**Hand-over note after the customer visit**

The customer makes service robots and sells them from a catalogue to shopping centres, museums and banks. They want a mobile transparent display robot: a 55-inch see-through OLED picture, upright on a self-driving base. It guides visitors and shows advertising to people on both sides as it drives. Expect 200 a year.

**Given**
- The panel is already chosen: 696 x 1218 mm, 1.5 mm thick, 688 mm of its width lit, 24 V, up to 110 W. Its driver boards run along one long edge. It must answer to ten fingers.

**Getting about**
- Indoors, on dry stone or carpet.
- Passes gates 700 mm wide and doors 2 m high, and turns round inside a 900 mm circle.
- 1 m/s, stopping within 0.5 m.
- Climbs ramps of 1 in 12 and stays put on them without power. Crosses 8 mm door sills.
- Sees people, 730 mm table tops and stair edges in time to stop.
- At most 130 kg, for the tail lifts they use.

**Visitors**
- People lean on it: 200 N sideways at 1.4 m must neither damage nor topple it.
- 50 N on the picture's free upper corner should move it less than 5 mm.
- Somebody will put a foot on the base: 800 N.
- The whole picture should stay in view, and no cable may show.
- An emergency stop, and a way for staff to push it aside when it is stopped or its battery is flat.

**Running**
- 7.5 hours of mixed driving and advertising on one charge. It recharges itself at a dock within 8 hours.
- The battery is changed with the robot standing on the floor.

## Design

## What pushes and what must push back

I budget 115 kg, or 1128 N.

- **Drive:** 0.5 m/s² plus 2 % rolling drag is 57 + 23 = 80 N. A steady climb of 1 in 12 is 94 + 23 = 117 N.
- **Stop:** 1 m/s in 0.6 s takes 0.30 m and 115 x 1.67 = 192 N.
- **Lean:** 200 N at 1.4 m is 236 N m where the display's support meets the base.
- **Energy:** 7.5 h from 960 Wh allows a mean of 128 W.

## Which way the picture travels

| Choice | Taken | Rejected, and why |
|---|---|---|
| Direction | Edge first | Face first, the 698 mm pane fills the 700 mm gate |
| Drive axle | Middle of the base; turning circle 814 mm | 200 mm further back, the nose sweeps 1214 mm |
| Display support | One post over the driver edge, with a thin top bar | A second such post hides another 45 mm of picture |
| Base plates | Steel, as ballast | A 100 kg robot tips at 172 N even if rigid, against 197 N |

The base is an oval 794.5 x 560 mm, 572 mm wide over the stop button. That leaves 64 mm a side in the gate. Each 10 mm that the wheels move outward would add 8 N of tipping resistance (1128 x 0.01 / 1.4). Once the robot leans, it can lack 35 N of the 200, so the wheels must move 45 mm outward a side, and the base with them; that only just reaches 200 N, so a tipping test must confirm it. That leaves 19 mm a side in the gate, where the flanks need the sensors they lack.

## Six wheels on an uneven floor

Two drive wheels and four castors cannot all touch if they are all rigid. The drive wheels therefore slide 10 mm up and down on 12 mm rods. Four springs of 78 N, plus the wheels' own weight, put about 380 N on the drive tyres, a third of the total. The rest holds the castors down. The centre of mass lies an estimated 353 mm up, so a stop pitches the robot with 192 x 0.353 = 68 N m; the rear castors lift at an estimated 146 N m.

A rubber buffer 2.5 mm above each carrier lets the drive wheel, 245 mm from the middle, take a side push. The castors' pivots are only 169 to 185 mm out.

| Per drive wheel | Needed | Available |
|---|---|---|
| Steady ramp | 4.1 N m | 5 N m rated |
| Stop | 6.7 N m | 10 N m peak |
| Speed | 136 rpm | 1 m/s on the 140 mm tyre |
| Holding on the ramp | 3.3 N m | 8 N m spring-applied brake |

A direct-drive hub motor covers this without a reducer. If the whole weight comes onto one wheel, its hollow 17 mm axle sees 1128 x 47 mm = 53 N m at the clamp, about 127 MPa.

## Holding a pane by one edge

The 1.5 mm panel is bonded to toughened glass, 698 x 1432 x 4 mm, which stands on rubber on a steel sill. Foam grips it at the sill and in the post, and a rubber channel holds its top edge in the bar. The panel's left face has no such glass before it and could shed splinters on visitors, so a clear 0.1 mm film is bonded over it; the film's rear edge lies under the post's foam and its top edge in the channel.

The post is a 60 x 70 mm channel of 2.66 mm steel, open to the left so that leads can be laid in. An open channel twists far too easily (J about 1,100 mm⁴). Webs welded behind its lip close the right half to a tube with J about 135,000 mm⁴. Then 50 N at the bar's end, 686 mm out, twists the 1.5 m post by 0.0047 rad, or 3.2 mm. The webs leave 54 mm open at the camera, 50 mm at the foot and 18 mm at the top, which adds some twist. The post's bending adds 50 x 1500³ / (3 x 210,000 x 262,000) = 1.0 mm, or about 1.2 mm as it also bends askew.

Under the 200 N lean the post's root, still an open section, sees 236,000 x 43 / 262,000 = 39 MPa in plain bending, and about 46 MPa as it also bends askew. Six M8 bolts pass through the upper plate into a welded socket, which leads the moment down to the bottom plate. Dowels set post and sill in one plane.

## Pieces for 200 a year

This volume suits laser, press brake, rolls, mill and lathe. Only the groove liners and the speaker box get moulds.

| Family | Material | Process | What it asks of the shape |
|---|---|---|---|
| Base plates, 7.94 and 6.35 mm | S235 | Laser, drill, tap | Small holes drilled in a jig |
| Post, cover, sill, decks, 2.66 mm | S235 | Laser, bend, weld | Inside radius of one thickness |
| Shell halves, 1.52 mm | DC01 | Laser, roll, flange | Tangent arcs of 205, 380 and 580 mm; ribs behind narrow strips |
| Brackets, battery cradle, 2.28 mm | DC01 | Laser, bend | Clinch nuts where the sheet is too thin to tap |
| Wheel carriers, top bar | 6061-T6 | Mill | Few set-ups |
| Guide rods | 42CrMo4 | Turn, grind | Plain shank between shoulders |
| Pillars | 11SMnPb30 | Turn | Bright bar diameter kept |
| Stop cup, deck props | 6061-T6 | Turn | Round throughout |
| Groove liners, speaker box | ABS | Injection moulding | Draft, even walls |
| Dock contact block | PA12 | Nylon powder printing | No tool |

Bought: hub motors with brakes, castors, battery, servo driver, computers, lidar, cameras, fans, speakers, glass, splinter film and display.

## Seeing ahead

The lidar looks through a slot round the nose and keeps 261 of its 270 degrees, less the shadows of two 9 mm posts. The depth camera leans back 20 degrees. With its 63 degree field it holds a 730 mm table top in view until 0.47 m ahead, against a 0.30 m stop. Two range sensors look down 97 mm ahead of the front castors' pivots. A stop from 0.5 m/s takes 75 mm of that and leaves about 0.04 s for sensors and drives to react; their delay has to be measured, and the speed near edges set by it. At full speed the depth camera must find the edge.

## Leads out of sight

Display, camera, microphone and lamp leads run down inside the post. Motor leads are clipped to the frame, with a loop for the suspension. Rubber bushings line the five main cable holes between the two bays. The stop button's lead has a loop and a plug, so the right shell can be drawn out a hand's breadth and then unplugged.

## Building it and getting back in

Castors, socket, pillars and suspension go on the bottom plate, then the lower electronics. The upper plate follows with battery cradle and lidar, then boards, post, sill and pane. Post cover, top bar and decks close the upper part. The battery slides in from the left, then come the shells with their side covers, and last the nose panel.

To change the battery, the nose panel, side cover and left shell come off. Four plugs and two screws free the pack, which is drawn out by its handle.

## Against the brief

| Target | Verdict |
|---|---|
| 700 mm gate, 2 m door, 900 mm circle | Met: 572, 1745 and 814 mm. Once the wheels move outward it is 662 mm wide, and steering through the gate is to be tested; the longer nose and the second stop button must stay inside the circle |
| 130 kg | Met: 115 kg by budget; a base 90 mm wider adds about 8 kg of steel, so the changed robot is to be weighed |
| 1 m/s, stop in 0.5 m | Calculated 0.30 m, or 0.33 m down the ramp at a friction of 0.65; to be tested |
| Ramp, driven and parked | Met on a stone slope: 4.1 of 5 N m; brakes hold 229 N against 94 N. Carpet drags more and is to be tested. At its crest the buffers lift one pair of castors and the robot rocks; to be tested |
| 8 mm sill | To be tested with a run-up; from rest, missed above an estimated 4 mm. Question to the customer: may it back off for a run-up, as larger castors would raise the base? |
| People, table tops, edges | Table tops met; people at full speed and edges at any speed to be tested |
| 200 N at 1.4 m | Post holds, at 46 MPa against a yield of 235 MPa; a push on the pane's free edge is to be tested. Standing is **missed**: 197 N if rigid, an estimated 165 to 185 N once it leans; castors lift from an estimated 86 N |
| 50 N at the free corner | 4.4 mm from the post's twist and bending, or 4.9 mm with glass and bar 45 mm longer; what the webs' gaps and the base add has to be worked out, and the post made of thicker sheet if the sum passes 5 mm; whole structure to be tested |
| 800 N foot | Deck estimated at up to 145 MPa, to be tested; at the very nose it can lift the rear castors |
| Whole picture in view | **Missed:** 643 of 688 mm; content and touch field are set to that; to show all, the panel must move 45 mm out of the post on wider glass, and the nose must grow ahead of it, if the panel's maker lets the driver boards unfold |
| Advertising to both sides | Open: the picture is mirrored on one side, so writing must be turned for each side by turns. Will that do for the customer? The panel's maker must state the brightness of each face |
| Ten-finger touch | Met through the glass, on the right; the left face is the panel under a clear film that holds its splinters; its strength against knocks is to be tested |
| No cable shows | Met |
| Emergency stop | **Missed** at hand height: there is one button, on the right side and only 182 mm up; a second must go at hand height on the post's back, in a case of its own; how its lead runs down the full post and past the boards to the stop circuit has to be worked out; it will stand out past the base, so the dock must keep it off the wall |
| Pushing it aside | Met: about 23 N on level stone; a button in the post frees the brakes, or levers behind the side covers with a flat battery |
| 7.5 h | To be tested: it needs a mean of 128 W or less; a full white picture draws about 230 W and gives 4.2 h |
| Dock charge in 8 h | Met with a 5 A charger in the dock and screen and computers off: 25 Ah takes 5 h, plus the taper. With the computers on it is about 7 h plus the taper, which is to be timed; if that passes 8 h, they must sleep at the dock |
| Battery change on the floor | Met |

There is no bumper, so the robot turns on the spot at only 20 degrees a second, and its drives stop when a wheel pushes 40 N harder than the move needs for 0.1 s. Pushed forward at 1.4 m, it tips from an estimated 135 N. Both pairs of castors must stand nearer the ends; how far has to be worked out with the drive wheels' travel at the foot and the crest of a ramp and the edge sensors' lead over the front castors. A contact strip round the nose must trip the stop input; how far it must give, and how it crosses the removable nose panel, have to be worked out.

None of these changes is in the model that follows yet, and I hold back its release for the wheels, flank sensors, castors, wider glass, second stop button and nose strip.

design.py (build123d, millimetres) builds the pieces and their assembly, and ends with product, the parts list, where each made piece names the folder of its shop programs. Its other words: bodies: what moves as one, the first standing still; joins: how the copies of a body hold; joints: a tree, each at 0 in the pose drawn; holds_by: the pair that keeps a setting, or hand, or load; stops: copies that meet at the end of a range; rolls: how it runs on the floor; springs: their two ends; cables: drawn only; order: each copy with the way it comes from, and how far; show: about six seconds of the product at work; along: threaded on before the wire is fixed; bends: pressed aside as the other moves; yearly: how many are made in a year; spec: the ratings, loads, sizes and flows of such a product; drives: what moves each axis. Part 1 of 4:

FILE: design.py
"""Mobile display robot: a 55-inch transparent OLED panel, held by a post and a top bar, on a self-driving oval base."""

import math
from functools import cache

from build123d import *

# x runs forward, toward the lidar; y to the robot's left; the origin is on the floor between the drive wheels.

# Stock sheet and plate
SKIN_T, RIB_T, BRACKET_T, POST_T, SHELF_T, PLATE_T = 1.52, 1.9, 2.28, 2.66, 6.35, 7.94
DECK_T = POST_T
CLEAR = {3: 3.4, 4: 4.5, 5: 5.5, 6: 6.6, 8: 9}  # clearance holes for metric screws
PITCH = {3: 0.5, 4: 0.7, 5: 0.8, 6: 1, 8: 1.25}
SEAM = 0.6  # gap round a flush cover
LOOSE = 5.5  # hole for an M4 screw where a cover's seams are set at assembly
PLAY = 0.5  # each side of a welded key or fork
DOWEL_PRESS, DOWEL_PLAY = 0.02, 0.1  # a dowel's reamed holes are so much under and over its size
SINK_D = {3: 6.72, 4: 8.96}  # countersinks for ISO 10642
CLINCH_HOLE, CLINCH_BODY, CLINCH_SHANK = {3: 4.2, 4: 5.4}, {3: (6.3, 1.5), 4: (7.9, 2)}, 0.9  # self-clinching nuts

# Levels
SKIRT_Z, DECK_Z, HEIGHT = 32, 330, 1745
FLOOR_Z, SHELF_Z = 44, 218  # tops of the bottom plate and the upper plate
BAY_TOP = SHELF_Z - SHELF_T
BAY_H = BAY_TOP - FLOOR_Z

# The oval. A station is the distance from the nose along the outside, positive round the left side.
NOSE_X, HALF_W, REAR_X = 407, 280, -387.5
NOSE_R, SHOULDER_R, SIDE_R = 205, 380, 580
PLATE_INSET = 5

# Shell
NOSE_GAP = 1  # between the halves
REAR_OPEN = 62  # half the opening between the rear flanges
SLOT_END, SLOT_Z, SLOT_TOP = 441, 223, 258
GROOVE_END, GROOVE_Z, GROOVE_H, GROOVE_DEEP, GROOVE_ROOT = 372, 192, 16, 9, 9
LINER_T, LINER_LAP, LINER_INSET = 2, 7, SKIN_T + 0.15  # with room for the adhesive
VENT_L, VENT_H, VENT_STEP, VENT_RISE, VENT_ROWS, VENT_Z = 23, 2, 27.5, 5.5, 11, 262.5
OUTLET_S, OUTLET_COLUMNS, INLET_S, INLET_COLUMNS = 650, 5, 482, 2
GRILLE_S, GRILLE_APART, GRILLE_Z, GRILLE_D, GRILLE_SLOT, GRILLE_RISE, GRILLE_ROWS = -812, 63, 259, 53, 1.6, 4.4, 12
COVER_W, COVER_H, COVER_Z = 52, 173, 132.5
FRAME_W, FRAME_H, FRAME_WINDOW, FRAME_WINDOW_Z = 78, 195, (44, 76), 153
COVER_PIVOT_Z, COVER_RELIEF = 95, 1  # below this edge the frame stands clear of the cover
MAGNET_D, MAGNET_T, MAGNET_Z = 10, 3, (105, 199)
RIB_W, RIB_END, RIB_GAP = 20, 980, 2  # the gap under the deck takes up the welds' scatter and the powder
SHELL_FORK_Z, SHELL_FORK_FINGER, SHELL_FORK_Y = 208.4, 10, (62, 104)
STRIP_RIB_W, STRIP_RIB_LAP, NOSE_RIB_Z = 14, 25, 176  # behind the narrow strips over and under the groove
TAB_STATIONS, TAB_W, TAB_FOOT, TAB_H, TAB_TOE, TAB_TOE_ANGLE = (185, 655), 24, 18, 16, 9, 30
STAY_S, STAY_H, STAY_SCREW_Z = 60, 35, 28
SHELL_EAR_W, SHELL_EAR_FOOT, SHELL_EAR_GAP = 20, 15, 2
FLANGE_SCREW_Y, FLANGE_SCREW_Z = 72, (70, 180, 300)

# Nose panel and the sensors behind it
NOSE_END, NOSE_Z, NOSE_H, NOSE_CORNER = 152, 118.5, 113, 15
RECESS_S, RECESS_W, RECESS_H, RECESS_DEEP, NOSE_SCREW_Z = 137, 24, 104, 2.2, 111
SLIT_S, SLIT_Z, SLIT_L, SLIT_H = 102, 100, 24, 4
NOSE_LAP, NOSE_BRACKET_W, NOSE_BRACKET_FOOT, NOSE_BRACKET_HOLES = 2, 26, 22, [(-14, -6.5), (-14, 6.5)]
RANGER_SEAT, RANGER_SIZE, RANGER_APART, RANGER_EAR = 12, (26, 12, 9), 2 * (NOSE_SCREW_Z - SLIT_Z), 4.5
CLIFF_SPOT, CLIFF_WINDOW = (295, 118), (28, 13)  # a range sensor looks down through the bottom plate, ahead of each front castor
DEPTH_X, DEPTH_Z, DEPTH_TILT, DEPTH_SIZE, DEPTH_APART = 372, 128, 20, (90, 25, 25), 45  # the middle of its back; it looks up by so many degrees
DEPTH_WINDOW, DEPTH_WINDOW_Z = (88, 30, 16), 142
DEPTH_BRACKET_W, DEPTH_BRACKET_FOOT, DEPTH_BRACKET_SEAT, DEPTH_BRACKET_HOLES = 64, 28, (18, 10), [(-18, -20), (-18, 20)]  # the seat reaches so far below and above the screws

# Stop button
STOP_S, STOP_Z, STOP_HEAD_D, STOP_TRAVEL = -637, 182, 35, 5
STOP_PROUD = 17
STOP_ROUND, STOP_FLUTES, STOP_FLUTE_D, STOP_DIMPLE_D = 3, 16, 3, 9
CUP_RIM_D, CUP_RIM_T, CUP_BORE, CUP_MOUTH, CUP_DEEP = 55, 1.5, 44, 3, 15.5
CUP_THREAD, CUP_PITCH, CUP_THREAD_L, CUP_NECK_D, CUP_RELIEF, CUP_FLOOR = 50, 1.5, 12.5, 47.6, 3, 2.5  # M50 x 1.5, as on a cable gland
CUP_SHOULDER, CUP_NUT_FLATS, CUP_NUT_T = 1.5, 57, 5
CUP_WASHER_D, CUP_WASHER_T, CUP_SQUEEZE = 60, 4, 0.45  # the curved wall squeezes it by 11 to 29 %
CUP_NUT_SEAT = SKIN_T + CUP_WASHER_T - CUP_SQUEEZE
STOP_HOLE, STOP_DEEP = 22.3, 47  # IEC 60947-5-1 panel hole
CUP_NOTCH = (44, 13)  # in the upper plate's edge: the nut's corners are free at any angle
COUPLING_SPOT, COUPLING_HOLE, COUPLING_L, COUPLING_PROUD, LOOP_Z = (-80, -146), 16, 34, 16, 56  # the button's lead hangs in a loop and is plugged in here

# Drive wheels and their suspension
WHEEL_D, WHEEL_W, WHEEL_Y, HUB_D = 140, 45, 245, 115
AXLE_Z = WHEEL_D / 2
AXLE_D, AXLE_FLATS, AXLE_BORE = 17, 15, 9
BRAKE_D, LEVER_TOP, LEVER_W, LEVER_T = 90, 88, 12, 4  # the holding brake, and its release lever above the axle
HANDLE_D, HANDLE_INSET = 10, 8  # the lever's handle reaches over the tyre to just behind the side cover
LEVER_SWITCH, LEVER_SWITCH_AT = (12, 16, 8), (14, 48)  # its size, and its place beside the lever and above the axle
ROD_X, ROD_Y, ROD_D, ROD_PLAY, ROD_STUD, ROD_LOW, ROD_HIGH, ROD_HOLE = 45, 180, 12, 0.06, 8, 20, 24, 8.5
ROD_PILOT_L, ROD_PILOT_PLAY, TOMMY_D, TOMMY_DOWN = 3.5, 0.02, 4, 14  # pilots in the plates' reamed holes; cross hole for a holding pin
ROD_NECK_D, ROD_NECK_L = 6.2, 2.65  # thread relief
CARRIER_L, CARRIER_W, CARRIER_H, CARRIER_CORNER, CARRIER_GROOVE = 120, 36, 62, 8, 17.2
CLAMP_GAP, CAP_L, CAP_SCREWS = 0.5, 48, (32, 20)
CAP_TAP_DEEP, LEAD_IN = 14, 0.5
BUSH_OD, BUSH_PRESS, BUSH_L, BUSH_FLANGE, BUSH_LIP = 14, 0.04, 12, 20, 1
TRAVEL, BUMP_T, BUMP_BORE = 10, 8, 11.2  # the bump stops are stretched onto the rods
SPRING_OD, SPRING_WIRE, SPRING_COILS, SPRING_FREE, SPRING_L = 28, 2.5, 8, 81, 55  # 3 N/mm, 78 N as fitted: a third of the weight is on the drive wheels
BUFFER_D, BUFFER_H, BUFFER_GAP, BUFFER_THREAD, BUFFER_SCREW_L = 40, 30, 2.5, 8, 80  # 200 N/mm, squeezed by a quarter at full travel; the thread is so deep
HEX_FLATS, HEX_HEAD, HEX_NUT = 13, 5.3, 6.8  # M8 to ISO 4017 and ISO 4032
GUIDE_D, GUIDE_BORE = 30, 12.2
LEAD_X, LEAD_Y = -95, 104  # where a motor's lead is clipped
CLIP_D, CLIP_W, CLIP_T, CLIP_GAP, CLIP_HOLE, CLIP_SCREW, CLIP_END = 7, 10, 1.2, 0.2, 4.4, 11.5, 16.5
CARRIER_Z = AXLE_Z - AXLE_FLATS / 2 + CLAMP_GAP
CARRIER_TOP = CARRIER_Z + CARRIER_H
BUMP_Z = CARRIER_TOP + BUSH_LIP + TRAVEL
GUIDE_Z = BUMP_Z + BUMP_T
BUFFER_TOP = CARRIER_TOP + BUFFER_GAP + BUFFER_H
GUIDE_L, GUIDE_SPIGOT = BAY_TOP - GUIDE_Z, CARRIER_TOP + SPRING_L - GUIDE_Z

# Castors
CASTOR_D, CASTOR_W, CASTOR_TRAIL = 63, 22, 19
CASTOR_STATIONS, CASTOR_INSET = (812, 318), 56  # rear and front swivel: as far out as the shell lets them swing, and evenly about the centre of mass
CASTOR_H, CASTOR_PLATE, CASTOR_PLATE_T, CASTOR_HOLES, CASTOR_HUB = 82, 60, 2.5, 48, 26
CASTOR_WELL_R, CASTOR_WELL_MOUTH = 54, 70
BRIDGE_SPAN, BRIDGE_L, BRIDGE_W, BRIDGE_BEND, BRIDGE_SCREWS = 110, 174, 64, 9, (154, 40)

# Frame
PILLAR_D, PILLAR_TAP, PILLAR_SPOTS = 19.05, 20, [(-105, 185), (48, 128), (335, 75)]
SOCKET_X, SOCKET_L, SOCKET_W, SOCKET_STEP, SOCKET_BOLT_Y = -318, 90, 140, 32, 56
FOOT_DOWEL, SILL_DOWEL = (6, 12), (4, 10)  # they set post and sill in one plane
FOOT_SLOT, SILL_SLOT = (9, FOOT_DOWEL[0] + DOWEL_PLAY), (8, 4.2)  # the second dowel of each pair stands in a slot that points at the first
WEB_L, WEB_W, WEB_WINDOW = 66, 84, (44, 80)
GROMMET_SPOTS, GROMMET_HOLE, GROMMET_BORE = [(-202, -128), (15, -146), (-135, 172), (-130, -153), (-28, -144)], 30, 24
AIR_WINDOWS, AIR_WINDOW = [(-60, 205), (-60, -205)], (24, 14)

# Battery: it hangs under the upper plate, and slides out to the left, over the front castor
BATTERY_X, BATTERY_Z, BATTERY_SIZE, BATTERY_PLAY, BATTERY_ROUND = 178, 96, (170, 280, 112), 1, 6
BATTERY_EAR_Z, BATTERY_EAR_H, BATTERY_EAR_T, BATTERY_EAR_SPAN, BATTERY_SCREWS = 170, 40, 2, 218, 202
CRADLE_L, CRADLE_FLANGE, CRADLE_SCREWS, CRADLE_WINDOW = 260, 23, (200, 200), (190, 60)
BATTERY_PAD_W, BATTERY_PAD_T, BATTERY_SQUEEZE = 20, 9, 3
KEEP_W, KEEP_FOOT, KEEP_H, KEEP_HOLES = 120, 22, 56, [(-14, -45), (-14, 45)]
BATTERY_END = BATTERY_SIZE[1] / 2

# Lidar
LIDAR_X, LIDAR_D = 334, 64
LIDAR_Z, LIDAR_BODY, LIDAR_BODY_H, LIDAR_SCREWS = 164, 65, 46, 40
HANGER_L, HANGER_FLANGE, HANGER_SCREWS = 58, 22, (36, 96)
BAFFLE_TIP, BAFFLE_END = (290, 30), (99, 268)
ROOF_Z, ROOF_INSET, ROOF_BACK = SLOT_TOP + 0.5, 2.5, [(262, 10), (96, 215), (96, HALF_W)]
SPACER_SPOTS, SPACER_D, SPACER_FOOT_D, SPACER_FOOT_H, SPACER_FOOT_CHAMFER = [(335, 118), (150, 174)], 9, 20, 4, 1.5
SPACER_H = ROOF_Z - SHELF_Z
PROP_D, PROP_BORE, PROP_FLOOR = 15.875, 10, 5
ANTENNA_SPOT, ANTENNA_D, ANTENNA_H, ANTENNA_SLEEVE = (303, 92), 36, 9, 7  # outside the steel shell, below the lidar's beam
ANTENNA_HOLE = 14  # passes the RP-SMA plug on its lead

# Rear panel
REAR_PANEL_X, REAR_PANEL_W, REAR_PANEL_Z, REAR_PANEL_TOP = REAR_X + SKIN_T, 160, 36, 326
REAR_ANGLE_Y, REAR_ANGLE_W, REAR_ANGLE_FOOT, REAR_ANGLE_H, REAR_ANGLE_HOLE = 45, 20, 20, 22, 13
DOCK_Z, DOCK_BOSS, DOCK_FLANGE, DOCK_SCREWS = 125, (92, 56), (118, 64, 5), (106, 40)
CONTACT_L, CONTACT_W, CONTACT_T, CONTACT_APART, CONTACT_SCREWS, CONTACT_PROUD = 80, 12, 4.76, 26, 66, 1.5
TERMINAL_X, SLEEVE_D, SLEEVE_L, WASHER_T, INSERT_D, INSERT_L = 19, 8, 6, 0.5, 4, 4
PORT_Y, PORT_Z, SWITCH_HOLE, INLET_HOLE, INLET_SCREWS = 47, 280, 23, 24, [(-9.5, 12), (9.5, -12)]  # D-size XLR cut-out
LUG_T = 0.8  # ring terminal
SONAR_Z, RECEIVER_Z, REAR_SENSOR_HOLE, REAR_SENSOR_L = 76, 180, 18, 20
REAR_SENSOR_FLAT = 7.5  # above the middle of the D-hole that keeps each sensor level

# Deck
KEY_L, KEY_H, KEY_CHAMFER, KEY_X = 20, 10, 3, (-140, 80, 300)
NOSE_KEY_X = NOSE_X - SKIN_T - RIB_W / 2
STAND_SPOTS, STAND_W, STAND_FOOT, STAND_HOLES = [(-315, 125), (5, 238)], 30, 24, [(-15, -8), (-15, 8)]
STAND_TOP, STAND_SCREW_Z, DECK_TAB_H = 321, 312, 26
DECK_UNDER = DECK_Z - DECK_T
PROP_H = DECK_UNDER - ROOF_Z - SKIN_T

# Post and top bar
POST_X, POST_W, POST_DEEP = -321, 60, 70
POST_BACK, POST_FRONT = POST_X - POST_W / 2, POST_X + POST_W / 2
POST_Z = SHELF_Z + PLATE_T
BAR_END, BAR_H, BAR_CORNER = 365, 21, 20
BAR_Z = HEIGHT - BAR_H
JAW_Y, JAW_L, POST_FLANGE = 7, 16, 22  # the lips that pinch the pane, and the flange for the cover
POST_SCREW_X, POST_SCREW_Z, POST_SCREW_STEP, POST_SCREW_COUNT = -337, 360, 190, 8
BAR_SCREW_X, BAR_SCREW_Y, BAR_SCREW_APART, POST_LUG = -327, 21, 22, (35, 20)
LAMP_X, LAMP_L, LAMP_Y, LAMP_W = 36, 580, 20, 18
LAMP_WINDOW, DIFFUSER_T, STRIP_SIZE = 14, 3, (560, 10, 2)
BAR_FLOOR, BAR_POCKET_W, BAR_POCKET_X, BAR_WALL, LID_CORNER = 5, 22, (-346, 350), 2, 9
BAR_GROOVE_W, BAR_GROOVE_DEEP, WIRE_X, WIRE_HOLE, WIRE_BORE = 10, 13, -301.5, 13, 10  # 3 mm stay free over the gasket, for the pane's tolerance
LAMP_PLUG_X, LAMP_PLUG = -268, (24, 8, 6)  # its plug passes the bushing's bore
LID_SCREW_X, LID_SCREW_STEP, LID_SCREW_COUNT = -320, 132, 6
CAMERA_Z, CAMERA_HOLE = 1426, 16
CAMERA_SIZE, CAMERA_SEAT_Y, CAMERA_APART, CAMERA_SCREW_Y = (26, 32, 12), -20, 20, -10
CAMERA_DOOR_Y, CAMERA_DOOR, CAMERA_DOOR_LAP, CAMERA_DOOR_SCREWS = -8, (32, 42), (3, 15), (-18, 57)  # the opening in the post's back
POST_WEB_Z, POST_WEB_GAP, POST_WEB_TOP = 276, 54, 1706  # the webs leave a way out for the leads below, and room for the camera
POST_CLIP_X, POST_CLIP_Z, POST_CLIP, POST_CLIP_BORE = -337, (640, 1020, 1590), (12, 10, 14), 7
RELEASE_Y, RELEASE_Z, RELEASE_HOLE, RELEASE_L, RELEASE_D, RELEASE_TRAVEL = -20.5, 950, 14, 20, 10, 2.5  # the brakes' release button, in the post's back
MIC_Y, MIC_Z, MIC_SIZE, MIC_STEP, MIC_COUNT, MIC_HOLE, MIC_APART = 17, 1300, (14, 150, 8), 35, 4, 2, 134

# Display
GLASS_X, GLASS_W, GLASS_T, GLASS_Z, GLASS_TOP = 8, 698, 4, 300, 1732
PANEL_W, PANEL_H, PANEL_T, FILM_T = 696, 1218, 1.5, 0.5  # of the 688 x 1207 that can be lit, the frame leaves 643 of the width open; the shown and touched field is set to that
SPLINTER_T, SPLINTER_X = 0.1, -308  # the film on the panel's left face begins between the driver boards and the post's pad
STACK_T = GLASS_T + FILM_T + PANEL_T
GLASS_Y = -STACK_T / 2
GLASS_BACK = GLASS_Y + GLASS_T
PANEL_Z = GLASS_TOP - PANEL_H
PAD_T, PAD_W, FILLER_T = 6, 10, 9  # foam, squeezed by a third
MAT_T = 3  # the rubber strip that the pane stands on
SILL_PAD_T, SILL_PAD_H = 2.8, 25  # closed-cell foam, squeezed by 30 %; it seals the pane to the deck
SILL_Y = (PLATE_T - GLASS_T) / 2 - GLASS_Y
GASKET_WALL, GASKET_SQUEEZE, GASKET_LIP = 2, 0.45, 2.5
SILL_X, SILL_FOOT_X, SILL_FOOT, SILL_STEP_Z = (-286, 360), (-264, 250), 26, (236, 266)
SILL_WINDOWS, SILL_WINDOW, SILL_WINDOW_Z = (-195, -75, 45, 165), (96, 40), 254
SILL_BAR_H, SILL_SCREW_STEP, SILL_FOOT_STEP = 15.875, 112, 120
SILL_L, SILL_MID = SILL_X[1] - SILL_X[0], (SILL_X[0] + SILL_X[1]) / 2
SILL_SCREW_Z = GLASS_Z - MAT_T - SILL_BAR_H / 2
SILL_CLAMP_H = DECK_UNDER - SILL_SCREW_Z + SILL_BAR_H / 2
SILL_BACK = PLATE_T - SILL_Y
SILL_PAD_X = (POST_FRONT + SEAM, GLASS_X + GLASS_W / 2)
TRIM_T, TRIM_LAP = 1, 2.5

# Speakers and fans
BOX_W, BOX_H, BOX_DEEP, BOX_WALL, BOX_CORNER, BOX_INSET, DRAFT = 128, 68, 46, 2.5, 6, 11, 1
BOSS_D, BOSS_H, BOX_SCREWS, BOX_NOTCH, BOX_FOOT, BOX_HOLES = 6, 10, 48, 4, 22, [(-14, -45), (-14, 45)]
SPEAKER_FRAME_W = 52  # frame's width, both ways
SPEAKER_FRAME_DEEP = 32  # depth behind the flange
SPEAKER_FRAME_CUT = 48  # cut-out
SPEAKER_FRAME_PITCH = 42  # between the screw holes, both ways
SPEAKER_FRAME_HOLE = 3.4  # screw hole
SPEAKER_FRAME_TRAY = 18  # basket depth
SPEAKER_FRAME_MAG = 40  # magnet diameter
SPEAKER_FRAME_MAG_T = 8  # magnet thickness
SPEAKER_FRAME_MAG_ID = 20  # magnet's hole
SPEAKER_FRAME_PLATE = 3  # thickness of each steel plate at the magnet
SPEAKER_RIM, SPEAKER_LEAD_Y = 0.8, -22.5
PILOT_D = 2.3  # for 2.9 mm thread-forming screws
FAN_W, FAN_T, FAN_SCREWS, FAN_BORE, FAN_HUB, FAN_INSET = 60, 25, 50, 57, 31, 7
FAN_BRACKET_W, FAN_BRACKET_FOOT, FAN_BRACKET_H, FAN_BRACKET_HOLES = 66, 46, 78, [(-37, -20), (-37, 20)]

# Cased units: middle, size, and the places of their screws and plugs about that middle
EAR_T, PLUG_H = 3, 14
UNITS = {
    "Servo driver": dict(at=(-135, 0, FLOOR_Z), size=(96, 128, 32), screws=[(x, y) for x in (-30, 30) for y in (-70, 70)], plugs={
        "left": (-28, 48), "right": (-28, -48), "release": (-28, 16), "standby": (-28, -16), "plus": (32, 45), "minus": (32, 15), "shunt": (32, -15), "can": (32, -45)}),
    "Shunt regulator": dict(at=(16, -40, FLOOR_Z), size=(40, 76, 32), screws=[(0, -44), (0, 44)], plugs={"bus": (0, 14)}),
    "Main fuse": dict(at=(78, 143, FLOOR_Z), size=(30, 70, 22), screws=[(0, -41), (0, 41)],
                      plugs={"in": (7, 24), "drive": (-7, -24), "logic": (7, -24), "standby": (-7, 0), "pack": (-7, 24), "charger": (7, 0)}),
    "Contactor": dict(at=(16, 45, FLOOR_Z), size=(48, 44, 58), screws=[(-30, 0), (30, 0)], plugs={"in": (13, 10), "out": (-13, 10), "coil": (13, -13), "precharge": (-13, -13)}),
    "Precharge fuse": dict(at=(-42, 16, FLOOR_Z), size=(16, 44, 26), screws=[(0, -28), (0, 28)], plugs={"in": (0, 14), "out": (0, -14)}),
    "Display converter": dict(at=(-243, 0, FLOOR_Z), size=(48, 110, 32), screws=[(0, -61), (0, 61)], plugs={"in": (0, -38), "out": (0, 38), "panel": (0, 18)}),
    "Router": dict(at=(-200, 178, SHELF_Z), size=(64, 52, 22), screws=[(-38, 0), (38, 0)], plugs={"power": (-20, -14), "navigation": (0, -14), "content": (20, -14), "antenna": (20, 12)}),
}
COMPUTER_SIZE, COMPUTER_SCREWS, PORT_STEP, PORT_H = (100, 110, 38), [(x, y) for x in (-30, 30) for y in (-61, 61)], 15, 16
COMPUTERS = {
    "Navigation computer": dict(at=(135, -82, SHELF_Z), ports=["depth", "lidar", "link", "power", "router"]),
    "Content computer": dict(at=(135, 92, SHELF_Z), ports=["power", "audio", "hdmi", "touch", "camera", "microphone", "router"]),
}

# Circuit boards on standoffs: middle, size, and their sockets about that middle
HEXAGON_STANDOFF_MALE_M = 3  # both threads, major diameter
HEXAGON_STANDOFF_MALE_PITCH = 0.5  # thread pitch
HEXAGON_STANDOFF_MALE_L = 10  # length of the hexagon, the height that it gives
HEXAGON_STANDOFF_MALE_STUD = 6  # stud length
HEXAGON_STANDOFF_MALE_AF = 5.5  # width across flats
HEXAGON_STANDOFF_MALE_DEPTH = 6  # female thread depth
BOARD_T, BOARD_HOLE, BOARD_EDGE = 1.6, 3.2, 4
BOARD_Z = SHELF_Z + HEXAGON_STANDOFF_MALE_L
BOARDS = {
    "Power board": dict(at=(-112, -72), size=(136, 120), plugs={
        "supply": (-60, 32), "converter": (-60, 16), "dock": (-60, 0), "inlet": (-60, -16), "charge": (-60, -32),
        "navigation": (61, -12), "lidar": (61, -36), "motion": (61, -24), "left fan": (51, -24), "right fan": (51, -36),
        "content": (61, 12), "amplifier": (61, 0), "left lamp": (51, 12), "right lamp": (51, 0), "router": (61, 34), "precharge": (-50, -51), "sense": (44, -52)}),
    "Motion board": dict(at=(2, -68), size=(72, 96), plugs={
        "power": (-29, -20), "inhibit": (-29, -31), "coil": (-19, -40), "stop": (-3, -40), "can": (15.25, -40), "battery": (29, -32), "left ranger": (29, -19), "right ranger": (29, -6),
        "link": (29, 12), "sonar": (29, 30), "receiver": (-1, 41), "sense": (-17, 41), "left cliff": (15, 41), "right cliff": (20.5, 10), "left lever": (20.5, -21), "right lever": (20.5, -31)}),
    "Display board": dict(at=(-55, 88), size=(100, 120), plugs={"power": (-30, 50), "hdmi": (40, -10), "video": (-42, -10)}),
    "Timing board": dict(at=(-185, 82), size=(56, 100), plugs={"video": (20, -4), "panel": (-20, -4), "power": (0, 36)}),
    "Amplifier": dict(at=(-236, -56), size=(48, 64), plugs={"power": (15, 8), "audio": (0, 24), "front": (10, -20), "rear": (-10, -20)}),
}

ON_Z = (Align.CENTER, Align.CENTER, Align.MIN)
UNDER_Z = (Align.CENTER, Align.CENTER, Align.MAX)
TO_FRONT, TO_REAR, TO_LEFT, TO_RIGHT, TO_FLOOR = Rot(0, 90, 0), Rot(0, -90, 0), Rot(-90, 0, 0), Rot(90, 0, 0), Rot(180, 0, 0)  # where a piece's +z points
SIDES = (-1, 1)  # right, left


# ---------------------------------------------------------------- the oval

def oval_arcs():
    """The five tangent arcs of the left side, from the nose back: centre, radius, first and last angle, first station."""
    p, q, run, rise = SHOULDER_R - NOSE_R, SIDE_R - SHOULDER_R, NOSE_X - NOSE_R, SIDE_R - HALF_W
    span, slope = math.hypot(run, rise), math.atan2(rise, run)
    a = slope - math.acos((p * p + span * span - q * q) / (2 * p * span))
    b = slope + math.acos((q * q + span * span - p * p) / (2 * q * span))
    x, y = run - p * math.cos(a), -p * math.sin(a)
    arcs, station = [], 0
    for arc in (((run, 0), NOSE_R, 0, a), ((x, y), SHOULDER_R, a, b), ((0, -rise), SIDE_R, b, math.pi - b), ((-x, y), SHOULDER_R, math.pi - b, math.pi - a), ((-run, 0), NOSE_R, math.pi - a, math.pi)):
        arcs.append((*arc, station))
        station += arc[1] * (arc[3] - arc[2])
    return arcs


ARCS = oval_arcs()
SIDE_S = (ARCS[2][4] + ARCS[3][4]) / 2  # the station over the drive wheel


def arc_at(s):
    return [arc for arc in ARCS if arc[4] <= abs(s)][-1]


def heading(s):
    """The angle of the outward normal at a station, in radians."""
    _, radius, first, _, station = arc_at(s)
    return math.copysign(first + (abs(s) - station) / radius, s)


def on_rim(s, inset=0):
    (x, y), radius, *_ = arc_at(s)
    return x + (radius - inset) * math.cos(heading(s)), math.copysign(1, s) * y + (radius - inset) * math.sin(heading(s))


def facing(s, z, inset=0):
    """A plane that is tangent to the oval: y up, z outward."""
    a = heading(s)
    return Plane((*on_rim(s, inset), z), (-math.sin(a), math.cos(a), 0), (math.cos(a), math.sin(a), 0))


def standing(s, z, inset=0):
    """An upright place at the rim, with x outward."""
    return Pos(*on_rim(s, inset), z) * Rot(0, 0, math.degrees(heading(s)))


def sag(s, width, inset):
    """How far the middle of a straight edge stands off the wall that its corners touch."""
    return width ** 2 / 8 / (arc_at(s)[1] - inset)


def spans(first, last):
    """A stretch of the rim, split where the radius changes."""
    stations = [first, *sorted(s for arc in ARCS[1:] for s in (arc[4], -arc[4]) if first < s < last), last]
    return list(zip(stations, stations[1:]))


def rear_station(inset):
    """Where the rim, set in so far, meets the rear flat."""
    (x, _), radius, first, _, station = ARCS[-1]
    return station + radius * (math.acos((REAR_X + inset - x) / (radius - inset)) - first)


def oval(inset, corner):
    """The base's outline, set in from the shell's outside, with rounded rear corners."""
    end = rear_station(inset)
    with BuildSketch() as outline:
        with BuildLine():
            for a, b in spans(-end, end):
                ThreePointArc(on_rim(a, inset), on_rim((a + b) / 2, inset), on_rim(b, inset))
            Line(on_rim(end, inset), on_rim(-end, inset))
        make_face()
        fillet(outline.vertices().group_by(Axis.X)[0], corner)
    return outline.sketch


def band(first, last, outer, inner):
    """A strip along the rim between two stations and two insets; its ends are square to the rim."""
    with BuildSketch() as strip:
        with BuildLine():
            for inset in (outer, inner):
                for a, b in spans(first, last):
                    ThreePointArc(on_rim(a, inset), on_rim((a + b) / 2, inset), on_rim(b, inset))
            for s in (first, last):
                Line(on_rim(s, outer), on_rim(s, inner))
        make_face()
    return strip.sketch


def nose_opening(z, length, high, ends):
    """An opening round the nose, whose walls are square to the sheet; ends is the width of the slot that rounds each end."""
    end, reach = (length - ends) / 2, 5 * SKIN_T
    with BuildPart() as opening:
        with BuildSketch(Plane.XY.offset(z)):
            add(band(-end, end, -reach, reach))
        extrude(amount=high / 2, both=True)
        for side in SIDES:
            with BuildSketch(facing(side * end, z)):
                SlotOverall(high, ends, rotation=90)
                split(bisect_by=Plane.YZ, keep=Keep.TOP if side > 0 else Keep.BOTTOM)
            extrude(amount=reach, both=True)
    return opening.part


def nose_window(gap):
    """What is cut from the shell for the nose panel; with a gap, the panel's own outline."""
    return nose_opening(NOSE_Z, 2 * (NOSE_END - gap), NOSE_H - 2 * gap, 2 * (NOSE_CORNER - gap))


# ---------------------------------------------------------------- patterns and folded sections

def grid(across, along):
    return [(x * across / 2, y * along / 2) for x in SIDES for y in SIDES]


def row(count, step, middle=0):
    return [middle + (k - (count - 1) / 2) * step for k in range(count)]


def mirrored(spots):
    return [(x, side * y) for side in SIDES for x, y in spots]


def spread(places, spots, z=0, turn=Location()):
    """A place at each of the spots on each of the places."""
    return [at * Pos(x, y, z) * turn for at in places for x, y in spots]


def plan(places):
    return [(at.position.X, at.position.Y) for at in places]


def named(name, *numbers):
    return [f"{name}-{n}" for n in numbers]


def each(count, k):
    """The numbers of the kth set of so many copies, counted from 1."""
    return range(count * (k - 1) + 1, count * k + 1)


def folded(t, *line, radius=None):
    """The section of a bent sheet that lies to the left of the line, with an inside radius of one thickness if none is given."""
    points = [Vector(p) for p in line]
    ways = [(b - a).normalized() for a, b in zip(points, points[1:])]
    lefts = [Vector(-w.Y, w.X) for w in ways]
    others = [p + (a + b) * (t / (1 + a.dot(b))) for p, a, b in zip(points, lefts[:1] + lefts, lefts + lefts[-1:])]
    with BuildSketch() as section:
        Polygon(*points, *reversed(others), align=None)
        for point, other, a, b in zip(points[1:], others[1:], ways, ways[1:]):
            inside, outside = (other, point) if a.cross(b).Z > 0 else (point, other)
            fillet(section.vertices().sort_by_distance(inside)[0], radius or t)
            fillet(section.vertices().sort_by_distance(outside)[0], (radius or t) + t)
    return section.sketch


def bent_strip(width, *line):
    """A strip of bracket sheet with round corners, folded along a line in x and z."""
    with BuildPart() as bent:
        with BuildSketch(Plane.XZ):
            add(folded(BRACKET_T, *line))
        extrude(amount=width / 2, both=True)
        fillet(bent.edges().filter_by(GeomType.LINE).filter_by(lambda e: abs(e.length - BRACKET_T) < 0.001), 2.5)
    return bent.part


def angle(width, foot, high, foot_holes=(), foot_d=CLEAR[4], wall_holes=(), wall_d=CLINCH_HOLE[4]):
    """An angle bracket: the wall's outside at x = 0, the foot toward -x on z = 0. wall_holes are (y, z)."""
    with BuildPart() as bracket:
        add(bent_strip(width, (-foot, 0), (0, 0), (0, high)))
        for spot in foot_holes:
            with Locations(spot):
                Hole(foot_d / 2)
        for spot in wall_holes:
            with Locations(Plane.YZ * Pos(spot)):
                Hole(wall_d / 2)
    return bracket.part


def strip(length, width, t):
    with BuildPart() as pad:
        with BuildSketch():
            RectangleRounded(length, width, 1)
        extrude(amount=t)
    return pad.part


# ---------------------------------------------------------------- where things stand

DRIVES_AT = [Rot(0, 0, 180), Location()]  # right and left drive module
CARRIERS_AT = [at * Pos(0, ROD_Y, CARRIER_Z) for at in DRIVES_AT]
MOTORS_AT = [at * Pos(0, WHEEL_Y, AXLE_Z) * TO_LEFT for at in DRIVES_AT]
RODS_AT = spread(DRIVES_AT, [(-ROD_X, ROD_Y), (ROD_X, ROD_Y)])
BUFFERS_AT = spread(DRIVES_AT, [(0, ROD_Y)], BUFFER_TOP)
WELLS_AT = [standing(side * s, 0, CASTOR_INSET) for side in SIDES for s in CASTOR_STATIONS]
CASTOR_SPOTS = plan(WELLS_AT)
BRIDGES_AT = [at * Pos(0, 0, FLOOR_Z) * Rot(0, 0, 90) for at in WELLS_AT]
SWIVELS_AT = spread([Pos(0, 0, CASTOR_H)], CASTOR_SPOTS, turn=Rot(0, 0, 180))
SOCKET_HOLES = mirrored([(x, SOCKET_BOLT_Y) for x in row(3, SOCKET_STEP)])
FOOT_DOWEL_SPOTS = mirrored([(SOCKET_STEP / 2, SOCKET_BOLT_Y)])
BATTERY_AT = Pos(BATTERY_X, 0, BATTERY_Z)
KEEP_AT = Pos(BATTERY_X, BATTERY_SQUEEZE - BATTERY_PAD_T - BATTERY_END, BAY_TOP) * Rot(0, 0, 90) * TO_FLOOR
TABS_AT = [standing(side * s, FLOOR_Z, SKIN_T + sag(s, TAB_W, SKIN_T)) for side in SIDES for s in TAB_STATIONS]
STAYS_AT = [standing(side * s, z, inset + sag(s, SHELL_EAR_W, inset) + SHELL_EAR_FOOT) * turn for side in SIDES  # behind the nose panel, and behind the side cover
            for s, z, inset, turn in ((STAY_S, FLOOR_Z, SKIN_T, Location()), (SIDE_S, BAY_TOP, 2 * SKIN_T, TO_FLOOR))]
SHELL_EARS_AT = [at * Pos(0, 0, SHELL_EAR_GAP) * Rot(0, 0, 180) for at in STAYS_AT]
NOSE_BRACKETS_AT = [standing(side * s, FLOOR_Z, inset) for s, inset in ((RECESS_S, RECESS_DEEP + BRACKET_T), (SLIT_S, RANGER_SEAT)) for side in SIDES]
NOSE_LUGS_AT = [facing(side * RECESS_S, NOSE_Z, RECESS_DEEP + BRACKET_T).location for side in SIDES]
RANGERS_AT = [facing(side * SLIT_S, SLIT_Z, RANGER_SEAT).location for side in SIDES]
CLIFFS_AT = spread([Pos(0, 0, FLOOR_Z)], mirrored([CLIFF_SPOT]), EAR_T, TO_FLOOR)
DEPTH_CAMERA_AT = Pos(DEPTH_X, 0, DEPTH_Z) * Rot(0, -DEPTH_TILT, 0) * Plane.YZ.location
DEPTH_KNEE, DEPTH_TIP = [(DEPTH_CAMERA_AT * Pos(0, side * reach)).position for side, reach in zip(SIDES, DEPTH_BRACKET_SEAT)]
DEPTH_AT = Pos(DEPTH_KNEE.X, 0, FLOOR_Z)
LIDAR_AT = Pos(LIDAR_X, 0, LIDAR_Z)
REAR_ANGLES_AT = [Pos(REAR_PANEL_X + BRACKET_T, side * REAR_ANGLE_Y, z) * Rot(0, 0, 180) for z in (FLOOR_Z, SHELF_Z) for side in SIDES]
REAR_AT = Plane((REAR_PANEL_X, 0, 0), (0, -1, 0), (-1, 0, 0)).location  # the rear panel's outside: x to the right, y up
DOCK_AT = REAR_AT * Pos(0, DOCK_Z, -BRACKET_T)
CONTACT_SEAT = BRACKET_T + SKIN_T + CONTACT_PROUD - CONTACT_T
STANDS_AT = [Pos(x, y, SHELF_Z) * Rot(0, 0, math.copysign(90, y)) for x, y in mirrored(STAND_SPOTS)]
LEAD_STANDS_AT = [Pos(LEAD_X, side * (LEAD_Y + CLIP_D / 2 + CLIP_T), FLOOR_Z) * Rot(0, 0, -side * 90) for side in SIDES]
CLIPS_AT = [at * Pos(0, 0, STAND_SCREW_Z - SHELF_Z - CLIP_SCREW) * Plane((0, 0, 0), (0, 0, 1), (1, 0, 0)).location for at in LEAD_STANDS_AT]
KEY_SPOTS = [spot for side, jaw in zip(SIDES, (SILL_Y + POST_T, SILL_BACK + SHELF_T))
             for spot in [(NOSE_KEY_X, side * (NOSE_GAP + KEY_L / 2))] + [(x, side * (jaw + PLAY + KEY_L / 2)) for x in KEY_X]]
FAN_BRACKETS_AT = [standing(side * OUTLET_S, SHELF_Z, FAN_INSET) for side in SIDES]
FANS_AT = [at * Pos(-BRACKET_T, 0, VENT_Z - SHELF_Z) * TO_REAR for at in FAN_BRACKETS_AT]
BOX_AT = facing(GRILLE_S, GRILLE_Z, BOX_INSET + BOX_DEEP).location  # the box's open back: y up, z outward
BOX_BRACKET_AT = standing(GRILLE_S, SHELF_Z, BOX_INSET + BOX_DEEP)
SPEAKER_SPOTS = [(x, 0) for x in row(2, GRILLE_APART)]
BOSS_SPOTS = [(x + a, b, BOX_DEEP) for x, _ in SPEAKER_SPOTS for a, b in grid(SPEAKER_FRAME_PITCH, SPEAKER_FRAME_PITCH)]
SPEAKERS_AT = spread([BOX_AT], SPEAKER_SPOTS, BOX_DEEP, Rot(0, 0, 180))
CUP_AT = facing(STOP_S, STOP_Z).location
STOP_AT = CUP_AT * Pos(0, 0, -CUP_DEEP)
COVERS_AT = [at * Pos(0, 0, COVER_Z) for at in DRIVES_AT]
CAMERA_BRACKET_AT = Pos(POST_BACK, CAMERA_SEAT_Y, CAMERA_Z) * Plane((0, 0, 0), (-1, 0, 0), (0, 1, 0)).location
CAMERA_AT = Pos(POST_X, CAMERA_SEAT_Y, CAMERA_Z) * TO_RIGHT
CAMERA_DOOR_AT = Plane((POST_BACK - POST_T, 0, CAMERA_Z), (0, -1, 0), (-1, 0, 0)).location  # its outside: x to the right, y up
CAMERA_DOOR_SPOTS = [(-y, z) for y, apart in ((CAMERA_SCREW_Y, CAMERA_APART), CAMERA_DOOR_SCREWS) for z in row(2, apart)]  # into the bracket, and into the post
RELEASE_AT = Pos(POST_BACK, RELEASE_Y, RELEASE_Z) * TO_REAR
MIC_AT = Plane.YZ.location * Pos(MIC_Y, MIC_Z, POST_BACK + POST_T)
MIC_SEATS = [Pos(POST_BACK, MIC_Y, z) * TO_REAR for z in row(2, MIC_APART, MIC_Z)]
POST_SCREW_HEIGHTS = [POST_SCREW_Z + k * POST_SCREW_STEP for k in range(POST_SCREW_COUNT)]
BAR_SCREW_SPOTS = mirrored([(x, BAR_SCREW_Y) for x in row(2, BAR_SCREW_APART, BAR_SCREW_X)])
LID_SCREW_SPOTS = [(LID_SCREW_X + k * LID_SCREW_STEP, 0) for k in range(LID_SCREW_COUNT)]
SILL_CLAMP_X, SILL_BAR_X = row(6, SILL_SCREW_STEP, SILL_MID), row(3, 2 * SILL_SCREW_STEP, SILL_MID)
SILL_FOOT_SPOTS = [(x, SILL_FOOT / 2 - SILL_Y) for x in row(5, SILL_FOOT_STEP, sum(SILL_FOOT_X) / 2)]
SILL_DOWEL_SPOTS = [(x, SILL_FOOT / 2 - SILL_Y) for x in row(2, 3 * SILL_FOOT_STEP, sum(SILL_FOOT_X) / 2)]


def board_holes(name):
    length, width = BOARDS[name]["size"]
    return grid(length - 2 * BOARD_EDGE, width - 2 * BOARD_EDGE)


# Seats of the screws that go into the two plates, which take their holes from these
BRIDGE_SEATS = spread(BRIDGES_AT, grid(*BRIDGE_SCREWS), SHELF_T)
LOWER_BRACKET_SEATS = (spread(NOSE_BRACKETS_AT + STAYS_AT[::2], NOSE_BRACKET_HOLES, BRACKET_T)
                       + spread([DEPTH_AT], DEPTH_BRACKET_HOLES, BRACKET_T) + spread(REAR_ANGLES_AT[:2], [(-REAR_ANGLE_HOLE, 0)], BRACKET_T)
                       + spread(LEAD_STANDS_AT, STAND_HOLES, BRACKET_T))
UPPER_BRACKET_SEATS = (spread(STANDS_AT, STAND_HOLES, BRACKET_T) + spread(FAN_BRACKETS_AT, FAN_BRACKET_HOLES, BRACKET_T)
                       + spread(REAR_ANGLES_AT[2:], [(-REAR_ANGLE_HOLE, 0)], BRACKET_T) + spread([BOX_BRACKET_AT], BOX_HOLES, BRACKET_T))
LOWER_UNIT_SEATS = [seat for unit in UNITS.values() if unit["at"][2] == FLOOR_Z for seat in spread([Pos(unit["at"])], unit["screws"], EAR_T)]
CLIFF_SEATS = spread(CLIFFS_AT, [(0, y) for y in row(2, RANGER_APART)], turn=TO_FLOOR)
UPPER_UNIT_SEATS = spread([Pos(UNITS["Router"]["at"])], UNITS["Router"]["screws"], EAR_T) + spread([Pos(unit["at"]) for unit in COMPUTERS.values()], COMPUTER_SCREWS, EAR_T)
CRADLE_HOLES = mirrored([(x, CRADLE_SCREWS[1] / 2) for x in row(2, CRADLE_SCREWS[0])]) + [(x, 0) for x in row(2, CRADLE_SCREWS[0])]
HANGER_SEATS = (spread([Pos(LIDAR_X, 0, BAY_TOP)], grid(*HANGER_SCREWS), -BRACKET_T, TO_FLOOR) + spread(STAYS_AT[1::2], NOSE_BRACKET_HOLES, BRACKET_T)
                + spread([Pos(BATTERY_X, 0, BAY_TOP)], CRADLE_HOLES, -BRACKET_T, TO_FLOOR) + spread([KEEP_AT], KEEP_HOLES, BRACKET_T))
STANDOFF_SEATS = [seat for name, board in BOARDS.items() for seat in spread([Pos(*board["at"], SHELF_Z)], board_holes(name))]


# ---------------------------------------------------------------- frame

def make_bottom_plate():
    """The datum of the robot; its weight keeps the centre of mass low."""
    with BuildPart() as plate:
        with BuildSketch():
            add(oval(PLATE_INSET, 10))
            with Locations(WELLS_AT):  # castor wells, open to the rim
                Circle(CASTOR_WELL_R, mode=Mode.SUBTRACT)
                Rectangle(CASTOR_INSET, CASTOR_WELL_MOUTH, align=(Align.MIN, Align.CENTER), mode=Mode.SUBTRACT)
            with Locations(mirrored([(0, HALF_W)])):  # wells for the wheels and their brakes
                RectangleRounded(WHEEL_D + 12, 2 * (HALF_W - WHEEL_Y) + WHEEL_W + 14, 8, mode=Mode.SUBTRACT)
                RectangleRounded(BRAKE_D + 6, 2 * (HALF_W - ROD_Y) - CARRIER_W + 4, 5, mode=Mode.SUBTRACT)
            with Locations(mirrored([(0, ROD_Y + 5)])):  # the axle caps are reached from below, and a motor comes out this way
                RectangleRounded(CAP_L + 8, CARRIER_W + 20, 5, mode=Mode.SUBTRACT)
            with Locations(plan(CLIFFS_AT)):
                RectangleRounded(*CLIFF_WINDOW, 1, mode=Mode.SUBTRACT)
        extrude(amount=PLATE_T)
        for d, spots in ((CLEAR[8], mirrored(PILLAR_SPOTS) + [(SOCKET_X + x, y) for x, y in SOCKET_HOLES]), (ROD_HOLE, plan(RODS_AT)),
                         (6, plan(BRIDGE_SEATS)), (4, plan(LOWER_BRACKET_SEATS + LOWER_UNIT_SEATS + CLIFF_SEATS))):
            with Locations(spots):
                Hole(d / 2)
    return plate.part

def make_upper_plate():
    """The shelf for the electronics; its front is the floor of the lidar slot."""
    with BuildPart() as plate:
        with BuildSketch():
            add(oval(PLATE_INSET, 10))
            with Locations((LIDAR_X, 0)):
                Circle(LIDAR_D / 2 + 1.5, mode=Mode.SUBTRACT)
            with Locations(GROMMET_SPOTS):
                Circle(GROMMET_HOLE / 2, mode=Mode.SUBTRACT)
            with Locations(AIR_WINDOWS):  # the fans draw air up from the lower bay
                SlotOverall(*AIR_WINDOW, mode=Mode.SUBTRACT)
            with Locations(COUPLING_SPOT):
                Circle(COUPLING_HOLE / 2, mode=Mode.SUBTRACT)
            with Locations(standing(STOP_S, 0)):
                RectangleRounded(2 * CUP_NOTCH[1], CUP_NOTCH[0], 4, mode=Mode.SUBTRACT)
        extrude(amount=SHELF_T)
        for d, spots in ((CLEAR[8], mirrored(PILLAR_SPOTS) + [(SOCKET_X + x, y) for x, y in SOCKET_HOLES]), (ROD_HOLE, plan(RODS_AT)), (ANTENNA_HOLE, [ANTENNA_SPOT]),
                         (8, plan(BUFFERS_AT)), (5, SILL_FOOT_SPOTS),
                         (FOOT_DOWEL[0] - DOWEL_PRESS, [(SOCKET_X + x, y) for x, y in FOOT_DOWEL_SPOTS]), (SILL_DOWEL[0] - DOWEL_PRESS, SILL_DOWEL_SPOTS),
                         (4, plan(UPPER_BRACKET_SEATS + UPPER_UNIT_SEATS + HANGER_SEATS) + mirrored(SPACER_SPOTS)), (3, plan(STANDOFF_SEATS))):
            with Locations(spots):
                Hole(d / 2)
    return plate.part


def make_pillar():
    """A pin through the cross hole holds it while its screws are tightened."""
    with BuildPart() as pillar:
        Cylinder(PILLAR_D / 2, BAY_H, align=ON_Z)
        chamfer(pillar.edges().filter_by(GeomType.CIRCLE), LEAD_IN)
        with Locations(TO_FLOOR, Pos(0, 0, BAY_H)):
            Cylinder(8 / 2, PILLAR_TAP, align=UNDER_Z, mode=Mode.SUBTRACT)  # M8
        with Locations(Pos(0, 0, BAY_H / 2) * TO_LEFT):
            Hole(TOMMY_D / 2)
    return pillar.part


def flange_plate(hole):
    with BuildPart() as plate:
        with BuildSketch():
            RectangleRounded(SOCKET_L, SOCKET_W, 8)
        extrude(amount=PLATE_T)
        with Locations(SOCKET_HOLES):
            Hole(hole / 2)
    return plate.part


def make_socket_plate():
    return flange_plate(8)  # M8


def make_socket_web():
    """Leads the post's bending moment from the upper plate down to the bottom plate."""
    high = BAY_H - 2 * PLATE_T
    with BuildPart() as web:
        with BuildSketch():
            add(folded(POST_T, (-WEB_L / 2, -WEB_W / 2), (WEB_L / 2, -WEB_W / 2), (WEB_L / 2, WEB_W / 2), (-WEB_L / 2, WEB_W / 2)))
        extrude(amount=high)
        with BuildSketch(Plane.YZ):  # the dock's leads pass here
            with Locations((0, high / 2)):
                RectangleRounded(*WEB_WINDOW, 10)
        extrude(amount=WEB_L, mode=Mode.SUBTRACT)
    return web.part


def make_castor_bridge():
    high = CASTOR_H - FLOOR_Z
    with BuildPart() as bridge:
        with BuildSketch(Plane.XZ):
            add(folded(SHELF_T, (-BRIDGE_L / 2, 0), (-BRIDGE_SPAN / 2, 0), (-BRIDGE_SPAN / 2, high), (BRIDGE_SPAN / 2, high), (BRIDGE_SPAN / 2, 0), (BRIDGE_L / 2, 0), radius=BRIDGE_BEND))
        extrude(amount=BRIDGE_W / 2, both=True)
        ends = bridge.edges().filter_by(Axis.Z).group_by(Axis.X)
        fillet(ends[0] + ends[-1], 5)
        with Locations(grid(*BRIDGE_SCREWS)):
            Hole(CLEAR[6] / 2)
        with Locations(grid(CASTOR_HOLES, CASTOR_HOLES)):
            Hole(6 / 2)  # M6
    return bridge.part


def make_battery_cradle():
    """The battery slides in from the left; the bends of the two ears lead it in, and its own ears are screwed to them. Built on the battery's underside."""
    half, high, mouth = BATTERY_SIZE[0] / 2 + BATTERY_PLAY, BAY_TOP - BATTERY_Z, BATTERY_END - BATTERY_EAR_T
    with BuildPart() as cradle:
        with BuildSketch(Plane.XZ):
            add(folded(BRACKET_T, (half + CRADLE_FLANGE, high), (half, high), (half, 0), (-half, 0), (-half, high), (-half - CRADLE_FLANGE, high)))
        extrude(amount=CRADLE_L / 2, both=True)
        with BuildSketch(Plane.XY.offset(BATTERY_EAR_Z - BATTERY_Z)):
            add(folded(BRACKET_T, (BATTERY_EAR_SPAN / 2, mouth), (half, mouth), (half, CRADLE_L / 2)))
            mirror(about=Plane.YZ)
        extrude(amount=BATTERY_EAR_H / 2, both=True)
        tips = cradle.edges().filter_by(lambda e: abs(e.length - BRACKET_T) < 0.001 and abs(e.center().X) > BATTERY_SCREWS / 2)
        fillet(tips, 3)
        with BuildSketch(Plane.YZ):  # air windows
            with Locations((0, high / 2)):
                RectangleRounded(*CRADLE_WINDOW, 12)
        extrude(amount=2 * half, both=True, mode=Mode.SUBTRACT)
        with Locations([(x, y, high) for x, y in CRADLE_HOLES]):
            Hole(CLEAR[4] / 2, 2 * BRACKET_T)
        with Locations([Pos(x, mouth, BATTERY_EAR_Z - BATTERY_Z) * TO_LEFT for x in row(2, BATTERY_SCREWS)]):
            Hole(CLINCH_HOLE[4] / 2, 2 * BRACKET_T)
    return cradle.part


def make_battery_stop():
    """Hangs behind the cradle; the battery's far end squeezes the pad on it."""
    return angle(KEEP_W, KEEP_FOOT, KEEP_H, KEEP_HOLES)


def make_battery_pad():
    return strip(KEEP_W - 10, BATTERY_PAD_W, BATTERY_PAD_T)


# ---------------------------------------------------------------- suspension

def make_guide_rod():
    """Set by its pilots and clamped by its shoulders between the two plates. The long upper stud lets the nut draw the spring down.
    The cross hole lies above the bushes' track; a pin through it holds the rod against the first nut."""
    r, pilot, stud, neck, relief = (ROD_D - ROD_PLAY) / 2, (ROD_HOLE - ROD_PILOT_PLAY) / 2, ROD_STUD / 2, ROD_NECK_D / 2, ROD_PILOT_L + ROD_NECK_L

    def end(length):
        return [(r, -LEAD_IN), (r - LEAD_IN, 0), (pilot, 0), (pilot, ROD_PILOT_L + stud - pilot), (stud, ROD_PILOT_L), (neck, ROD_PILOT_L), (neck, relief), (stud, relief),
                (stud, length - 1), (stud - 1, length), (0, length)]

    with BuildPart() as rod:
        with BuildSketch(Plane.XZ):
            Polygon(*[(x, -z) for x, z in reversed(end(ROD_LOW))], *[(x, BAY_H + z) for x, z in end(ROD_HIGH)], align=None)
        revolve(axis=Axis.Z)
        with Locations(Pos(0, 0, BAY_H - TOMMY_DOWN) * TO_LEFT):
            Hole(TOMMY_D / 2)
    return rod.part


def make_wheel_carrier():
    """Slides on the two rods; the motor's axle lies with its upper flat in the groove underneath."""
    with BuildPart() as carrier:
        with BuildSketch():
            RectangleRounded(CARRIER_L, CARRIER_W, CARRIER_CORNER)
        extrude(amount=CARRIER_H)
        with Locations((-ROD_X, 0), (ROD_X, 0)):
            Hole(BUSH_OD / 2)  # H7, for the bushes
        chamfer(carrier.edges().filter_by(GeomType.CIRCLE).filter_by(lambda e: abs(e.radius - BUSH_OD / 2) < 0.01), BUSH_LIP)
        Box(CARRIER_GROOVE, CARRIER_W, AXLE_FLATS - CLAMP_GAP, align=ON_Z, mode=Mode.SUBTRACT)
        with Locations(grid(*CAP_SCREWS)):
            Cylinder(6 / 2, CAP_TAP_DEEP, align=ON_Z, mode=Mode.SUBTRACT)  # M6
    return carrier.part


def make_axle_cap():
    """Its four screws are tightened to 2.5 N m, which clamps the axle's flats with 9 kN."""
    with BuildPart() as cap:
        with BuildSketch():
            RectangleRounded(CAP_L, CARRIER_W, 4)
        extrude(amount=PLATE_T)
        with Locations(grid(*CAP_SCREWS)):
            Hole(CLEAR[6] / 2)
    return cap.part


def make_suspension_spring():
    with BuildPart() as spring:
        Cylinder(SPRING_OD / 2, SPRING_L, align=ON_Z)
        Hole(SPRING_OD / 2 - SPRING_WIRE)
    return spring.part


def make_spring_guide():
    """The spring's upper seat; its spigot guides the coils and backs the bump stop."""
    with BuildPart() as guide:
        Cylinder(BUSH_FLANGE / 2, GUIDE_SPIGOT, align=ON_Z)
        with Locations((0, 0, GUIDE_SPIGOT)):
            Cylinder(GUIDE_D / 2, GUIDE_L - GUIDE_SPIGOT, align=ON_Z)
        rims = guide.edges().filter_by(GeomType.CIRCLE).group_by(Axis.Z)
        chamfer(rims[0] + rims[-1], 1)
        Hole(GUIDE_BORE / 2)
    return guide.part


def make_bump_stop():
    with BuildPart() as stop:
        Cylinder(BUSH_FLANGE / 2, BUMP_T, align=ON_Z)
        Hole(BUMP_BORE / 2)
    return stop.part


# ---------------------------------------------------------------- shell and deck

def vent_stations():
    return row(OUTLET_COLUMNS, VENT_STEP, OUTLET_S) + row(INLET_COLUMNS, VENT_STEP, INLET_S)


def vent_column():
    with BuildSketch() as column:
        with GridLocations(0, VENT_RISE, 1, VENT_ROWS):
            Rectangle(VENT_L, VENT_H)
    return column.sketch


def grille():
    with BuildSketch() as slots:
        for z in row(GRILLE_ROWS, GRILLE_RISE):
            with Locations((0, z)):
                Rectangle(round(2 * math.sqrt((GRILLE_D / 2) ** 2 - z * z)), GRILLE_SLOT)
    return slots.sketch


def shell_half(side):
    """Half of the oval wall, with a flange at the rear flat. The right half has the speakers' grilles and the stop button."""
    through = 3 * SKIN_T
    with BuildPart() as shell:
        with BuildSketch(Plane.XY.offset(SKIRT_Z)):
            add(oval(0, 2 * SKIN_T))
            add(oval(SKIN_T, SKIN_T), mode=Mode.SUBTRACT)
            with Locations((0, side * (HALF_W + NOSE_GAP / 2))):
                Rectangle(3 * NOSE_X, 2 * HALF_W, mode=Mode.INTERSECT)
            with Locations((REAR_X, 0)):
                Rectangle(through, 2 * REAR_OPEN, mode=Mode.SUBTRACT)
        extrude(amount=DECK_Z - SKIRT_Z)
        for end, z, high in ((SLOT_END, SLOT_Z, SLOT_TOP - SLOT_Z), (GROOVE_END, GROOVE_Z - GROOVE_H / 2, GROOVE_H)):
            with BuildSketch(Plane.XY.offset(z)):
                add(band(-end, end, -through, through))
            extrude(amount=high, mode=Mode.SUBTRACT)
        add(nose_window(0), mode=Mode.SUBTRACT)
        with BuildSketch(facing(side * SIDE_S, COVER_Z)):
            SlotOverall(COVER_H, COVER_W, rotation=90)
        with BuildSketch(*[facing(side * s, VENT_Z) for s in vent_stations()]):
            add(vent_column())
        if side < 0:
            with BuildSketch(*[facing(s, GRILLE_Z) for s in row(2, GRILLE_APART, GRILLE_S)]):
                add(grille())
            with BuildSketch(facing(STOP_S, STOP_Z)):
                Circle(CUP_THREAD / 2 + 0.25)
        with BuildSketch(Plane.YZ.offset(REAR_X)):
            with Locations([(side * FLANGE_SCREW_Y, z) for z in FLANGE_SCREW_Z]):
                Circle(LOOSE / 2)
        extrude(amount=through, both=True, mode=Mode.SUBTRACT)
    return shell.part


def make_right_shell():
    return shell_half(-1)


def make_left_shell():
    return shell_half(1)


def make_shell_rib():
    """Holds the top of a shell half to its oval, and passes clear under the deck's edge. Its notch slides onto the key under the deck's nose."""
    half = BRACKET_T / 2 + PLAY
    with BuildPart() as rib:
        with BuildSketch():
            add(band(NOSE_GAP, RIB_END, SKIN_T, SKIN_T + RIB_W))
            with Locations((NOSE_KEY_X, 0)):
                Rectangle(2 * half, 2 * (KEY_L + NOSE_GAP + 2), mode=Mode.SUBTRACT)
                RegularPolygon(half + KEY_CHAMFER + NOSE_GAP, 4, mode=Mode.SUBTRACT)  # lead-in
            with Locations(Pos(SPACER_SPOTS[0]) * Pos(0, -PROP_D)):  # passes the front deck prop
                SlotCenterToCenter(2 * PROP_D, PROP_D + 2, rotation=90, mode=Mode.SUBTRACT)
        extrude(amount=RIB_T / 2, both=True)
    return rib.part
